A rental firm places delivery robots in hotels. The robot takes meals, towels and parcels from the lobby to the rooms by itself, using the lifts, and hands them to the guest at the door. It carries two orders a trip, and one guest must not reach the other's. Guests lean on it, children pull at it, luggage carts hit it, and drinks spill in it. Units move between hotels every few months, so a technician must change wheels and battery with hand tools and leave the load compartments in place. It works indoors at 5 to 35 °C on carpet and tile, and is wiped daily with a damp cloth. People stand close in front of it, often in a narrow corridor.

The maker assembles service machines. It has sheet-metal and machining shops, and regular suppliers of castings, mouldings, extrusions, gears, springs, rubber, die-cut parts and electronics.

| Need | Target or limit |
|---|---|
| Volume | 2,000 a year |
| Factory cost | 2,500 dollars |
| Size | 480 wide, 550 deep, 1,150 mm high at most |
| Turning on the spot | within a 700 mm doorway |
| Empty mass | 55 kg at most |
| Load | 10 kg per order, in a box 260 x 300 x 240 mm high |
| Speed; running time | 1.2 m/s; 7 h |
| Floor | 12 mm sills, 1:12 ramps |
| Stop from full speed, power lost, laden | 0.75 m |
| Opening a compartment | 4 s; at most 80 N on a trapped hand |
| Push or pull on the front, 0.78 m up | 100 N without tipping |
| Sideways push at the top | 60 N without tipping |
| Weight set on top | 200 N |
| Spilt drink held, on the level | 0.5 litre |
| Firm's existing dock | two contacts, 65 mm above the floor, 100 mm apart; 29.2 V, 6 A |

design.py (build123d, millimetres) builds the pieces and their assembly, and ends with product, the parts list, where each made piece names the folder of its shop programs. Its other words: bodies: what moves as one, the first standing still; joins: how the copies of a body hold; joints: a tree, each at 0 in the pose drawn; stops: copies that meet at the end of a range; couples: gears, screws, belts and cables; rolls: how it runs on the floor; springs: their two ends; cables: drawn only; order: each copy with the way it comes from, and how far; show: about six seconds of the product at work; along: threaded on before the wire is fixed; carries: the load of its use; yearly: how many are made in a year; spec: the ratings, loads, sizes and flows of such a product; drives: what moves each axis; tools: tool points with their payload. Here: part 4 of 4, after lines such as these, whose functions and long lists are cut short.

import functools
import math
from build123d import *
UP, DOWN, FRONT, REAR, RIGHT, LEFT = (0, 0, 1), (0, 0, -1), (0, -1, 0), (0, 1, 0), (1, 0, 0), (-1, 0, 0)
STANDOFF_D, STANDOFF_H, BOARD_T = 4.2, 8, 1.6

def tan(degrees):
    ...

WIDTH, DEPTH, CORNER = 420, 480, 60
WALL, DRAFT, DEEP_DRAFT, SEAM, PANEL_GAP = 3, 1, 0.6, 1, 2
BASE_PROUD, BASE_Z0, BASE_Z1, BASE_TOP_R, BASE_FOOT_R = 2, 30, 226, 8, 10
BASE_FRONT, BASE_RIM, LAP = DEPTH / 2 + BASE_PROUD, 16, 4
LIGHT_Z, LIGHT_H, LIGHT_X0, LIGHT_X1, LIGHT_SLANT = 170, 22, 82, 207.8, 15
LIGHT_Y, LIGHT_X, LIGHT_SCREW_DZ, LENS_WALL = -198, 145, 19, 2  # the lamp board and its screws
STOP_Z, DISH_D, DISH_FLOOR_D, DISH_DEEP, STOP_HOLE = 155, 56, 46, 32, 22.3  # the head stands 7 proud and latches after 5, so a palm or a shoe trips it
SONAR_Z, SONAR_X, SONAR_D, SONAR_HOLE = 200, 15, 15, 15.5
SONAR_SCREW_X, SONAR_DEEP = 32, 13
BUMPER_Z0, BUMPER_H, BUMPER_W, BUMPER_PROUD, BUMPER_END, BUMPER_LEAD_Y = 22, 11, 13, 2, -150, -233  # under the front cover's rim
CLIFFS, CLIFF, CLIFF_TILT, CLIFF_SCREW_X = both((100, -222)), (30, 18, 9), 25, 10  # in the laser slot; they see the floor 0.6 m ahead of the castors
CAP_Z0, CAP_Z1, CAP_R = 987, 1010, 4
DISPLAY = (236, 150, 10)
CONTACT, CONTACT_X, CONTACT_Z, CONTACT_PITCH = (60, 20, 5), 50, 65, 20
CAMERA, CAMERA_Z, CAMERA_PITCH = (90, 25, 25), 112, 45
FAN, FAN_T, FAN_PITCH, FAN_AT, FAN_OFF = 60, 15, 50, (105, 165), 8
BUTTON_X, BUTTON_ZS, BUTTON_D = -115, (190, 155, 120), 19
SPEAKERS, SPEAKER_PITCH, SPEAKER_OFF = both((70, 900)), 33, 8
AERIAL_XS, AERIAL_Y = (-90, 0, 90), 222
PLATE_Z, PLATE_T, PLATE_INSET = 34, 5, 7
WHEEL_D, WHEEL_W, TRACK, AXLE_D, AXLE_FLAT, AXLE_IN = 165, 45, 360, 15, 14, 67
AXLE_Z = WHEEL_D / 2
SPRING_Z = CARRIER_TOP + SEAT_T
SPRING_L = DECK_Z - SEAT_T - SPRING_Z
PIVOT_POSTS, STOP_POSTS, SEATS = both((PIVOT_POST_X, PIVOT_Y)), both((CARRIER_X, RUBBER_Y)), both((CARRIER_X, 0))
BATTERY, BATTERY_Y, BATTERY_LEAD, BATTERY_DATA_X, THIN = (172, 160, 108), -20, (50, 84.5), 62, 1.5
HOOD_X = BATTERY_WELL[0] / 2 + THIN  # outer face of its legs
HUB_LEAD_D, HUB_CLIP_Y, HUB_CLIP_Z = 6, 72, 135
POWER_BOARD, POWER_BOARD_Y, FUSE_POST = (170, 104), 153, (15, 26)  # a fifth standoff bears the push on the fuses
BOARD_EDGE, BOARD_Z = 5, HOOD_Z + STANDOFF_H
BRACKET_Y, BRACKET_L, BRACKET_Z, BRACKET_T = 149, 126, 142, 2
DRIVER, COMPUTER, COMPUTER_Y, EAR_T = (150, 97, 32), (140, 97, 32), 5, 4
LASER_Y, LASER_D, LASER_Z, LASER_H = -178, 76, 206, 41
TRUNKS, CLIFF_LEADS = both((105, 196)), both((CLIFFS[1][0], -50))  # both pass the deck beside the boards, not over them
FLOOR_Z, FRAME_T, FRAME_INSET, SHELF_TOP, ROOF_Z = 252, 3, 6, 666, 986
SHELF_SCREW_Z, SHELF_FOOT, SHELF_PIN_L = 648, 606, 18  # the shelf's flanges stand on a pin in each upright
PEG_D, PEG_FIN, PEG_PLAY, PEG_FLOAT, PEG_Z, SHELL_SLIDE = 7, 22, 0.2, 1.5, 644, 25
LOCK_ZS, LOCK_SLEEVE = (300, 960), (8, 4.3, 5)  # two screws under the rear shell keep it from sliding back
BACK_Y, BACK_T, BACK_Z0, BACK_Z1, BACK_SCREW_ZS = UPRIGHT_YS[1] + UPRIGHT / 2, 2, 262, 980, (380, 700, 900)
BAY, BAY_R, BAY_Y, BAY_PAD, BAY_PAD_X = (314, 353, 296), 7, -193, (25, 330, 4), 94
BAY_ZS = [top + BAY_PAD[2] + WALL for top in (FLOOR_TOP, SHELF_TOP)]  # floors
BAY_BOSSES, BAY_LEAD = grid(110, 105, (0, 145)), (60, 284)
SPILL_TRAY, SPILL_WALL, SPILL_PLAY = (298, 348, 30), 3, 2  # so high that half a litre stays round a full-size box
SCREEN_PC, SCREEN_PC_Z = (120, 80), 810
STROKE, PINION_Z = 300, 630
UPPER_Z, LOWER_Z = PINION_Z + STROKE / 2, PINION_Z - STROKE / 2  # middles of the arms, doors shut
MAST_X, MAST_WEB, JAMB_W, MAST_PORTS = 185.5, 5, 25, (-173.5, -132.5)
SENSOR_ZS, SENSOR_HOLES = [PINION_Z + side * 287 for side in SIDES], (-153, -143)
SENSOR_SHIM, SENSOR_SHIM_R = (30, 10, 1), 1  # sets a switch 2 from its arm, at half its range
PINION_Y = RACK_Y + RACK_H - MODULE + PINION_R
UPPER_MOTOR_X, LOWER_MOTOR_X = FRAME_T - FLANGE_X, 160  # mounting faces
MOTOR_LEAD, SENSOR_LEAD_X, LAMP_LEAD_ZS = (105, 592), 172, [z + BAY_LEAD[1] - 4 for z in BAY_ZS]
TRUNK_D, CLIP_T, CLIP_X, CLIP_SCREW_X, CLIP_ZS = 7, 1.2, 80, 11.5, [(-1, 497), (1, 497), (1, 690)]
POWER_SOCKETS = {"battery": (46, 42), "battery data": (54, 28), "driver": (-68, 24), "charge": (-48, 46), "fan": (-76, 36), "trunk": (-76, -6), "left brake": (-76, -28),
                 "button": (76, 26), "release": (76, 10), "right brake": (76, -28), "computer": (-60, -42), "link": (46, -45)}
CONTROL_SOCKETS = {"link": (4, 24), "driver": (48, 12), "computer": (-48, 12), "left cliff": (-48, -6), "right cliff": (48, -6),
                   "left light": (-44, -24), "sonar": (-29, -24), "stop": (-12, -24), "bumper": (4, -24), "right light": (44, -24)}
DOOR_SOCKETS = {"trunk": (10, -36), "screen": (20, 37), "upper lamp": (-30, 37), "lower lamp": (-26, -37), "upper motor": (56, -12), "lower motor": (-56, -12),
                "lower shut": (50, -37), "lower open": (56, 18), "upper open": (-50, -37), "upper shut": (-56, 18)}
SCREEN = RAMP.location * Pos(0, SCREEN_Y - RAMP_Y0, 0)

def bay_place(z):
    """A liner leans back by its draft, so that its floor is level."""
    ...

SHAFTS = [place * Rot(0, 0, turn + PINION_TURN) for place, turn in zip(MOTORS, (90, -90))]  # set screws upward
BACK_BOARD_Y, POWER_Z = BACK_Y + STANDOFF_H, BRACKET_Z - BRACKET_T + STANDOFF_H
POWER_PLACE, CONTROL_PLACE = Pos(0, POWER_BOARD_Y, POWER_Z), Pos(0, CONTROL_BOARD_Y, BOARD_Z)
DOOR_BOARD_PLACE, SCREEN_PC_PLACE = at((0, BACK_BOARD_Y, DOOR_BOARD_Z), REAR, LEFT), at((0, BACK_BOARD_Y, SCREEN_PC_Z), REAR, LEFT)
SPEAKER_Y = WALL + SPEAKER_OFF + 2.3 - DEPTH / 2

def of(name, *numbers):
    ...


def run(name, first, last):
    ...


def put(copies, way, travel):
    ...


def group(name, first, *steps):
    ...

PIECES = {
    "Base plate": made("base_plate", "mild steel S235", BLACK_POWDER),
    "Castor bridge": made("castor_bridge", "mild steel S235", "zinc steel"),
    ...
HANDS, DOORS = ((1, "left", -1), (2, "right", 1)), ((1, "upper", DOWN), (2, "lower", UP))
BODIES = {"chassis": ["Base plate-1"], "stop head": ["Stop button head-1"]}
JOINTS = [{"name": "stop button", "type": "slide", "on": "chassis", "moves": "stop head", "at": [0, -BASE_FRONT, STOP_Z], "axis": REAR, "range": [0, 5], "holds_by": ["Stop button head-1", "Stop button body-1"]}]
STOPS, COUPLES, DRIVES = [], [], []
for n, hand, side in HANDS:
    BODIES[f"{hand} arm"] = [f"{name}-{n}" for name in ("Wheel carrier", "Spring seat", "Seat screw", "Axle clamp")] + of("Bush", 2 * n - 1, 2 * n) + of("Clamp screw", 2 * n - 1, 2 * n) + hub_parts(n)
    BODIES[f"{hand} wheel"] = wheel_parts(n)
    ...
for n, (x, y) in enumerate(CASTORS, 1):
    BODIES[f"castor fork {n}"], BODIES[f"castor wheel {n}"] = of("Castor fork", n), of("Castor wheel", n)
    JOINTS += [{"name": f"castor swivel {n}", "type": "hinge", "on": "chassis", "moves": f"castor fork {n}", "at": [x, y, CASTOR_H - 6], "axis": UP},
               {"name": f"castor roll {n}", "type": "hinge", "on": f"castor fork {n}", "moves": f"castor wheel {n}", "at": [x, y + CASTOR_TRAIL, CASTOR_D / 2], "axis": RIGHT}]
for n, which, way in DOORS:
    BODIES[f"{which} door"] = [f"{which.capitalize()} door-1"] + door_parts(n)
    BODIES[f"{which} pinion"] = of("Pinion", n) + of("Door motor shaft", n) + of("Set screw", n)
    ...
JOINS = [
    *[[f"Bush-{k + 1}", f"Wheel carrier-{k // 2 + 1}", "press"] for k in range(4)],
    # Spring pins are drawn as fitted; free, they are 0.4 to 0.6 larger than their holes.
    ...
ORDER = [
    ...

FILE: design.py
    *[put(of("Door rail", n) + of("Door carriage", n), way, 30) for n, way in ((1, LEFT), (2, RIGHT), (3, RIGHT), (4, LEFT))],
    put(run("Rail screw", 1, 5) + run("Rail screw", 16, 20), LEFT, 30), put(run("Rail screw", 6, 15), RIGHT, 30),
    *[put(of(name, *numbers), way, 20) for name in ("Door buffer", "Buffer screw") for numbers, way in (((1, 2, 7, 8), LEFT), ((3, 4, 5, 6), RIGHT))],
    put(run("Sensor shim", 1, 4), RIGHT, 20), put(run("Door sensor", 1, 4), RIGHT, 20), put(run("Sensor screw", 1, 8), RIGHT, 20),
    *[put(run("Slot nut", first, last), UP, ROOF_Z - z + 20) for first, last, z in ((1, 4, SHELF_SCREW_Z), (11, 12, LOCK_ZS[0]), (5, 6, BACK_SCREW_ZS[0]), (7, 8, BACK_SCREW_ZS[1]), (9, 10, BACK_SCREW_ZS[2]), (13, 14, LOCK_ZS[1]))],
    put("Shelf-1", UP, 420), put(of("Shelf screw", 1, 2), RIGHT, 20), put(of("Shelf screw", 3, 4), LEFT, 20),
    put("Shelf stiffener-1", DOWN, 70), put(run("Stiffener screw", 1, 3), UP, 20), put(of("Bay pad", 3, 4), UP, 20),
    put("End plate-2", UP, 40), put(run("Frame screw", 9, 16), UP, 20), put(of("Trunk grommet", 3, 4), UP, 15),
    *[step for n, way, back in ((1, RIGHT, LEFT), (2, LEFT, RIGHT)) for step in (
        put(of("Door gearbox", n) + of("Door motor", n) + of("Door motor shaft", n), way, 30), put(run("Motor screw", 4 * n - 3, 4 * n), back, 20))],
    group("lower door", "Lower door-1", put(["Drive arm-2", "Guide arm-2"], REAR, 30), put(run("Door screw", 7, 12), REAR, 100)), put("@lower door", FRONT, 130),
    put(run("Carriage screw", 9, 12), RIGHT, 15), put(run("Carriage screw", 13, 16), LEFT, 15),
    put("Rack-2", RIGHT, 40), put(run("Rack screw", 4, 6), LEFT, 20), put("Pinion-2", RIGHT, 40),
    group("upper door", "Upper door-1", put(["Drive arm-1", "Guide arm-1"], REAR, 30), put(run("Door screw", 1, 6), REAR, 100)), put("@upper door", FRONT, 130),
    put(run("Carriage screw", 1, 4), LEFT, 15), put(run("Carriage screw", 5, 8), RIGHT, 15),
    {"put": ["Rack-1"], "path": [[0, 0, 22], [0, 25, 0], [-40, 0, 0]]}, put(run("Rack screw", 1, 3), LEFT, 20), put("Pinion-1", LEFT, 40),
    *[put(of("Set screw", n), tuple(place.x_axis.direction), 60) for n, place in enumerate(SHAFTS, 1)],
    group("cap", "Cap-1", put(["Screen glass-1", "Display-1"], UP, 30), put(run("Aerial", 1, 3), DOWN, 30)), put("@cap", UP, 30), put(run("Cap screw", 1, 4), DOWN, 20),
    *[step for n in (1, 2) for step in (
        group(f"bay {n}", f"Bay liner-{n}", {"put": of("Bay lamp", n), "path": [[0, 0, -10], [0, -60, 0]]}, put(of("Bay lip", n), FRONT, 20), {"put": of("Spill tray", n), "path": [[0, 0, 15], [0, -370, 0]]}),
        put(f"@bay {n}", REAR, 450))],
    group("back", "Back plate-1", put(run("Back nut", 1, 9) + run("Standoff", 9, 16), FRONT, 20), put(run("Lead grommet", 1, 6) + of("Motor grommet", 1, 2), REAR, 15), put(["Door board-1", "Screen computer-1"], REAR, 20), put(run("Board screw", 10, 17), REAR, 20)),
    put("@back", REAR, 80), put(run("Back washer", 1, 6), REAR, 30), put(run("Back screw", 1, 6) + run("Liner screw", 1, 8) + run("Cable clip", 1, 3), REAR, 30), put(run("Clip screw", 1, 3), REAR, 30),
    *[step for n, hand, side in HANDS for step in (
        group(f"{hand} shell", f"Side shell-{n}", put(run("Shell washer", 5 * n - 4, 5 * n), (-side, 0, 0), 20), put(run("Shell screw", 5 * n - 4, 5 * n), (-side, 0, 0), 20)),
        {"put": [f"@{hand} shell"], "path": [[0, SHELL_SLIDE, 0], [side * 50, 0, 0]]})],
    put(run("Lock sleeve", 1, 4), REAR, 20), put(run("Lock washer", 1, 4), REAR, 20), put(run("Lock screw", 1, 4), REAR, 20),
    group("rear shell", "Rear shell-1", put(of("Speaker", 1, 2), FRONT, 60), put(run("Speaker screw", 1, 8), FRONT, 60)), put("@rear shell", REAR, 80), put(run("Rear shell washer", 1, 6), REAR, 80), put(run("Rear shell screw", 1, 6), REAR, 80),
    group("front cover", "Front cover-1", put(["Left lens-1", "Right lens-1"], REAR, 60), put(of("Headlight board", 1, 2), REAR, 30), put(run("Headlight screw", 1, 4), REAR, 30),
          put("Sonar-1", REAR, 30), put(of("Sonar screw", 1, 2), REAR, 30), put(["Stop button body-1", "Stop button head-1"], FRONT, 70), put("Stop button nut-1", REAR, 30), put("Stop button contacts-1", REAR, 30), put("Bumper strip-1", DOWN, 20)),
    put("@front cover", FRONT, 260),
    group("rear cover", "Rear cover-1", put(of("Charging contact", 1, 2), REAR, 15), put(run("Contact washer", 1, 4) + of("Lug sleeve", 1, 2), FRONT, 20), put(of("Ring terminal", 1, 2), FRONT, 15), put(run("Contact screw", 1, 6), FRONT, 20),
          put(["Power button-1", "Release button-1", "Service socket-1"], REAR, 50), put(run("Panel nut", 1, 3), FRONT, 50), put("Fan-1", FRONT, 30), put(run("Fan screw", 1, 4), FRONT, 30)),
    put("@rear cover", REAR, 260), put(run("Cover screw", 1, 8), DOWN, 20), put("Fuse lid-1", REAR, 20), put(of("Lid screw", 1, 2), REAR, 20),
]


def cable(d, *corners, finish="black rubber", first=("chassis", 0)):
    """Straight runs through the corners, joined by bends of 3 d; its first points may lie on another body."""
    corners = [Vector(c) for c in corners]
    ways = [(b - a).normalized() for a, b in zip(corners, corners[1:])]
    points = [(corners[0], ways[0])]
    for corner, before, after in zip(corners[1:], ways, ways[1:]):
        back = 3.1 * d * tan(before.get_angle(after) / 2)
        points += [(corner - before * back, before), (corner + after * back, after)]
    points += [(corners[-1], ways[-1])]
    return {"d": d, "finish": finish, "through": [[first[0] if k < first[1] else "chassis", [round(v, 2) for v in p], [round(v, 3) for v in way]] for k, (p, way) in enumerate(points)]}


def plug(board, socket, lift, aside=0):
    """From a corner so far above a board, down into one of its sockets."""
    place, sockets = {"power": (POWER_PLACE, POWER_SOCKETS), "control": (CONTROL_PLACE, CONTROL_SOCKETS), "door": (DOOR_BOARD_PLACE, DOOR_SOCKETS)}[board]
    u, v = sockets[socket]
    return [(place * Pos(u + aside, v, z)).position for z in (lift, BOARD_T + 4)]


def driver_plug(side, y, out):
    """From a corner beside the motor driver, into one of its sockets."""
    return [(side * x, BRACKET_Y + y, BRACKET_Z - BRACKET_T - 18) for x in (out, DRIVER[0] / 2)]


def computer_plug(side, y, out):
    return [(side * x, COMPUTER_Y + y, BOARD_Z + 18) for x in (out, COMPUTER[0] / 2)]


def screen_plug(x, row, lift):
    return [(x, BACK_BOARD_Y + lift, SCREEN_PC_Z + 32 * row), (x, BACK_BOARD_Y + BOARD_T + 8, SCREEN_PC_Z + 32 * row)]


def sensor_lead(side, z, *corners):
    x = side * MAST_X + MAST_WEB / 2 + SENSOR_SHIM[2] + 4.5
    return cable(3, (x, SENSOR_HOLES[0] + 14, z), (x, -108, z), (side * SENSOR_LEAD_X, -70, z), (side * SENSOR_LEAD_X, 212, z), *corners)


def lamp_lead(n, *corners):
    inside = [(bay_place(BAY_ZS[n]) * Pos(BAY_LEAD[0], y, z)).position for y, z in ((31, BAY[2] - 4), (250, BAY[2] - 6), (335, BAY_LEAD[1]))]
    return cable(3, *inside, (BAY_LEAD[0], 200, LAMP_LEAD_ZS[n]), *corners)


(TRUNK_X, TRUNK_Y), CLIFF_LEAD_Z = TRUNKS[1], FLOOR_Z - 2
CLIP_Y, TERMINAL_Y, TAIL_Y, STOP_Y = BACK_Y + BACK_T + CLIP_T + TRUNK_D / 2, BASE_FRONT - WALL - 2.45, BASE_FRONT - 30, DISH_DEEP + 45 - BASE_FRONT
LEAD_X, LEAD_Y, LEAD_Z, HUB_LEAD_X = BATTERY_LEAD[0], BATTERY_Y + BATTERY[1] / 2 + 6, PLATE_Z + BATTERY_LEAD[1], HOOD_X + CLIP_T + HUB_LEAD_D / 2
RED, GREY, BLUE = "red rubber", "grey rubber", "blue rubber"
# Rails
#   25.6 V, 30 A: battery, 30 A fuse, two relays in series, motor driver. Each contact of the stop button feeds the coil of one relay. The first closes
#      on 22 ohm, which charge the driver's capacitors, and then the second bridges these. The control board reads the voltage behind each, and won't start on a welded one.
#   25.6 V, 1.2 A: behind both relays, a 2 A fuse and a core of the power trunk; the two door bridges.
#   25.6 V, 0.7 A: behind the first relay, a 2 A fuse and the brake relay, whose coil hangs on the stop button's second contact; the two brakes.
#      So they close at a stop, a switch-off, a blown fuse or a flat battery. While it is held, the release button opens them from the 5 A fuse.
#   25.6 V, 5 A: battery, 5 A fuse, power button; feeds the converters, and by the power trunk the door board's.
#   29.2 V, 6 A: dock, charging contacts, ideal diode (0.2 W), 7.5 A fuse, battery. It keeps the contacts dead off the dock, and charges a flat or switched-off robot.
#   12 V, 3 A: power board; navigation computer, fan, headlights, relay coils.   12 V, 3 A: door board; screen computer, bay lamps, door sensors.
#   5 V, 1 A: power board; control board, sonar, cliff sensors.   5 V by USB: laser and camera from the navigation computer, screen from its computer.
# Loads
#   Hub motors, 13 A peak each, with Hall sensors and encoders: motor driver (CAN), one lead each with a loop for the suspension.
#      The brake's two cores leave that lead behind its clip, for the power board.
#   Door motors, limited to 0.6 A, with encoders: a bridge and a shunt each on the door board (CAN), which turns a door back at 30 N on its edge,
#      reads the four door sensors and switches the lamps.
#   Stop button, bumper, cliff sensors, sonar, headlights: control board.   The battery's charge, current and temperature: its data lead (CAN).
#   Speakers, aerials, screen: screen computer, on Ethernet by the data trunk.
# The leads of both base covers hang in loops, so that a cover stands 260 off while they are plugged in at the boards' edges.
# At boards and computers each lead ends in a keyed plug (XT60, XT30, JST VH, XH or PH, USB, RJ45 or U.FL), at the charging contacts in a lug, and at the
# buttons in their terminals. Plugs and cable ties are not drawn, and a lead of several cores is drawn as one
CABLES = [
    cable(8, (LEAD_X, LEAD_Y, LEAD_Z), (LEAD_X, 92, LEAD_Z), (LEAD_X, 92, 200), *plug("power", "battery", 52), finish=RED),  # 2 x 4 mm2
    cable(3, (BATTERY_DATA_X, LEAD_Y, LEAD_Z), (BATTERY_DATA_X, 92, LEAD_Z), (BATTERY_DATA_X, 92, 182), *plug("power", "battery data", 34), finish=GREY),
    cable(8, *plug("power", "driver", 56)[::-1], (-132, BRACKET_Y, 204), *driver_plug(-1, 0, 132), finish=RED),
    *[cable(HUB_LEAD_D, (side * (TRACK / 2 - 8), 0, AXLE_Z), *[(side * HUB_LEAD_X, y, z) for y, z in ((0, AXLE_Z), (-55, AXLE_Z), (-55, HUB_CLIP_Z), (HUB_CLIP_Y + 10, HUB_CLIP_Z))],
            *driver_plug(side, -36, 104), first=(f"{hand} arm", 3)) for n, hand, side in HANDS],
    *[cable(3, (side * HUB_LEAD_X, HUB_CLIP_Y + 7, HUB_CLIP_Z + 2), (side * HUB_LEAD_X, 92, 172), *plug("power", f"{hand} brake", 24)) for n, hand, side in HANDS],
    cable(6, *plug("power", "link", 48)[::-1], (30, 80, 196), *plug("control", "link", 42.5), finish=GREY),
    cable(4, *plug("control", "driver", 38)[::-1], (86, -66, 191), (86, 60, 191), (126, BRACKET_Y, 191), *driver_plug(1, 0, 126), finish=GREY),  # CAN
    cable(4, *plug("control", "computer", 30)[::-1], (-92, -60, 183), (-110, -40, BOARD_Z + 18), *computer_plug(-1, -22, 110), finish=GREY),
    cable(4, *plug("power", "computer", 46)[::-1], (-94, 70, 194), *computer_plug(-1, 22, 94), finish=RED),
    cable(4, (0, LASER_Y + LASER_D / 2 - 4, LASER_Z + 5), (0, -122, 211), (80, -30, 211), (98, COMPUTER_Y - 22, 200), *computer_plug(1, -22, 98), finish=GREY),
    cable(4, (-CAMERA[0] / 2, 222, CAMERA_Z), (-112, 222, CAMERA_Z), (-112, 180, 104), (-112, 70, 104), (-112, 40, BOARD_Z + 18), *computer_plug(-1, 0, 112), finish=GREY),
    *[cable(3, (x, CLIFFS[0][1] + CLIFF[1] / 2, CLIFF_LEAD_Z), (x, y, CLIFF_LEAD_Z), (x, y, 204), *plug("control", f"{hand} cliff", 50.5)) for (x, y), (n, hand, side) in zip(CLIFF_LEADS, HANDS)],
    # Front cover
    *[cable(2, (x, STOP_Y, STOP_Z + dz), (x, -148 + dz / 4, STOP_Z + dz), (2.5 * k - 15.75, -148 + dz / 4, 122), (2.5 * k - 15.75, -210, 50), (2.5 * k - 15.75, -126, 50), (2.5 * k - 15.75, -126, 180),
            *plug("control", "stop", 26.5, 2.5 * k - 3.75), finish="yellow rubber") for k, (x, dz) in enumerate(((-5, 14), (-5, -14), (5, 14), (5, -14)))],
    cable(3.5, (0, SONAR_DEEP + BOARD_T + 7 - BASE_FRONT, SONAR_Z), (0, -206, SONAR_Z), (-29, -190, 186), (-29, -190, 50), (-29, -135, 50), (-29, -135, 186), *plug("control", "sonar", 32.5), finish=GREY),
    *[cable(3, *[(side * x, y, z) for x, y, z in ((LIGHT_X, LIGHT_Y + BOARD_T + 4, LIGHT_Z), (LIGHT_X, -172, LIGHT_Z), (44, -172, 100), (44, -172, 52), (44, -135, 52), (44, -135, 183))],
            *plug("control", f"{hand} light", 29.5)) for n, hand, side in HANDS],
    cable(2.5, (0, BUMPER_LEAD_Y, BASE_Z0), (0, BUMPER_LEAD_Y, 116), (24, -200, 122), (24, -200, 48), (24, -135, 48), (24, -135, 183), *plug("control", "bumper", 29.5)),
    # Rear cover
    *[cable(3, (side * CONTACT_X, TERMINAL_Y, CONTACT_Z + 18), (side * CONTACT_X, TERMINAL_Y, 130 + 2 * side), (-155 - 2 * side, 229, 129 + 2 * side), (-155 - 2 * side, 185, 129 + 2 * side), (-155 - 2 * side, 185, 174 + 2 * side), (-120, 208, 174 + 2 * side),
            *plug("power", "charge", 26 + 2 * side, 2.5 * side), finish=finish) for side, finish in ((-1, "black rubber"), (1, RED))],
    cable(2.5, (-84, 222, FAN_AT[1] + FAN / 2), (-84, 222, 208), (-175, 212, 208), (-175, 130, 182), *plug("power", "fan", 20)),
    *[cable(3, *[(x, y, z) for x, y in ((-BUTTON_X, TAIL_Y - 7), (-BUTTON_X, 188), (192, 188), (192, 122))], (145, 122, lift + POWER_Z), (145, POWER_BOARD_Y + POWER_SOCKETS[socket][1], lift + POWER_Z), *plug("power", socket, lift))
      for socket, z, lift in (("button", BUTTON_ZS[0], 32), ("release", BUTTON_ZS[1], 20))],
    cable(3.5, *[(x, y, BUTTON_ZS[2]) for x, y in ((-BUTTON_X, TAIL_Y), (-BUTTON_X, 192), (192, 192), (192, 125))], (150, 125, 104), (150, 174, 104), (114, 174, 104), (114, 70, 104), (114, 40, BOARD_Z + 18), *computer_plug(1, 0, 114), finish=GREY),
    # Body
    cable(TRUNK_D, *plug("power", "trunk", 38)[::-1], (-TRUNK_X, TRUNK_Y, 186), (-TRUNK_X, TRUNK_Y, 290), (-CLIP_X, CLIP_Y, 400), (-CLIP_X, CLIP_Y, 520), (-32, 222, 548), *plug("door", "trunk", 42)),  # both supplies and CAN
    cable(TRUNK_D, *computer_plug(1, 22, 100)[::-1], (100, 70, 202), (TRUNK_X, TRUNK_Y, 202), (TRUNK_X, TRUNK_Y, 290), (CLIP_X, CLIP_Y, 400), (CLIP_X, CLIP_Y, 712), (56, 216, 745), *screen_plug(32, -1, 34), finish=BLUE),  # Ethernet
    *[cable(5, (x - side * 16.5, PINION_Y + 100, PINION_Z), (x - side * 16.5, 50, PINION_Z), (side * MOTOR_LEAD[0], 130, MOTOR_LEAD[1]), (side * MOTOR_LEAD[0], 208, MOTOR_LEAD[1]), *plug("door", f"{which} motor", 25), finish=GREY)
      for x, side, which in ((UPPER_MOTOR_X, -1, "upper"), (LOWER_MOTOR_X, 1, "lower"))],
    *[sensor_lead(side, SENSOR_ZS[0], (side * 112, 212, 420), (side * 112, 212, 565), *plug("door", socket, 26)) for side, socket in ((-1, "lower shut"), (1, "upper open"))],
    *[sensor_lead(side, SENSOR_ZS[1], (side * 112, 212, 860), (side * 112, 212, 670), *plug("door", socket, 26)) for side, socket in ((-1, "lower open"), (1, "upper shut"))],
    lamp_lead(0, *plug("door", "lower lamp", 22)),
    lamp_lead(1, (102, 196, 920), (102, 200, 690), *plug("door", "upper lamp", 22)),
    cable(4, *plug("door", "screen", 26)[::-1], *screen_plug(-32, -1, 26), finish=RED),

    cable(4.5, *screen_plug(-32, 1, 27)[::-1], (-32, 200, 890), (-TRUNK_X, TRUNK_Y, 960), (-TRUNK_X, TRUNK_Y, 1002), (-60, 140, 1002), (-60, 95, 1017), (SCREEN * Pos(-60, DISPLAY[1] / 2, -8)).position, finish=GREY),
    *[cable(2.5, (x, -SPEAKER_Y - 12, z - 15), (x, -SPEAKER_Y - 12, 850), (x / 2, 228, 815), *screen_plug(math.copysign(8, x), -1, 42)) for x, z in SPEAKERS],
    *[cable(1.2, (x, AERIAL_Y - 7.5, CAP_Z1 - WALL - 0.7), (x, 210, 1006.3), (TRUNK_X + 4 * k - 4, TRUNK_Y + 3 * k, 1000), (TRUNK_X + 4 * k - 4, TRUNK_Y + 3 * k, 960), (socket, 200 + 3 * k, 890), *screen_plug(socket, 1, 17)) for k, (x, socket) in enumerate(zip(AERIAL_XS, (-8, 8, 32)))],
]

product = {
    "name": "Hotel delivery robot",
    "yearly": 2000,
    "pieces": PIECES,
    "bodies": BODIES,
    "joins": JOINS,
    "joints": JOINTS,
    "stops": STOPS,
    "couples": COUPLES,
    "drives": DRIVES,
    "springs": [{"copy": f"Spring-{n}", "from": [f"{hand} arm", [x, y, SPRING_Z]], "to": ["chassis", [x, y, SPRING_Z + SPRING_L]]} for (x, y), (n, hand, side) in zip(SEATS, HANDS)],
    "rolls": {"along": FRONT, "wheels": [[f"{hand} wheel", f"Tyre-{n}"] for n, hand, side in HANDS] + [[f"castor roll {n}", f"Castor wheel-{n}"] for n in range(1, 5)]},
    "tools": [{"on": f"Spill tray-{n}", "at": [0, -20, z + SPILL_WALL], "payload_kg": 10} for n, z in enumerate(BAY_ZS, 1)],
    "carries": [{"on": [f"Spill tray-{n}"], "newtons": 100} for n in (1, 2)],
    "cables": CABLES,
    "order": ORDER,
    "show": [
        {"move": {"roll": 600}, "seconds": 1.6},
        {"light": True, "seconds": 0.3},
        {"move": {"upper door": STROKE}, "seconds": 1.2},
        {"move": {"upper door": 0}, "seconds": 0.9},
        {"move": {"lower door": STROKE}, "seconds": 1.2},
        {"move": {"lower door": 0}, "seconds": 0.9},
    ],
    "spec": {"size": [427, 496, 1028], "grams": 53000, "volts": 25.6, "watts": 68, "run_hours": 7,
             "loads": [{"on": "Cap-1", "newtons": 200, "way": DOWN, "at": [0, 120, 1026]}, {"on": "Upper door-1", "newtons": 100, "way": REAR, "at": [0, -DEPTH / 2, UPPER_Z]}]},  # a guest leans on it
}
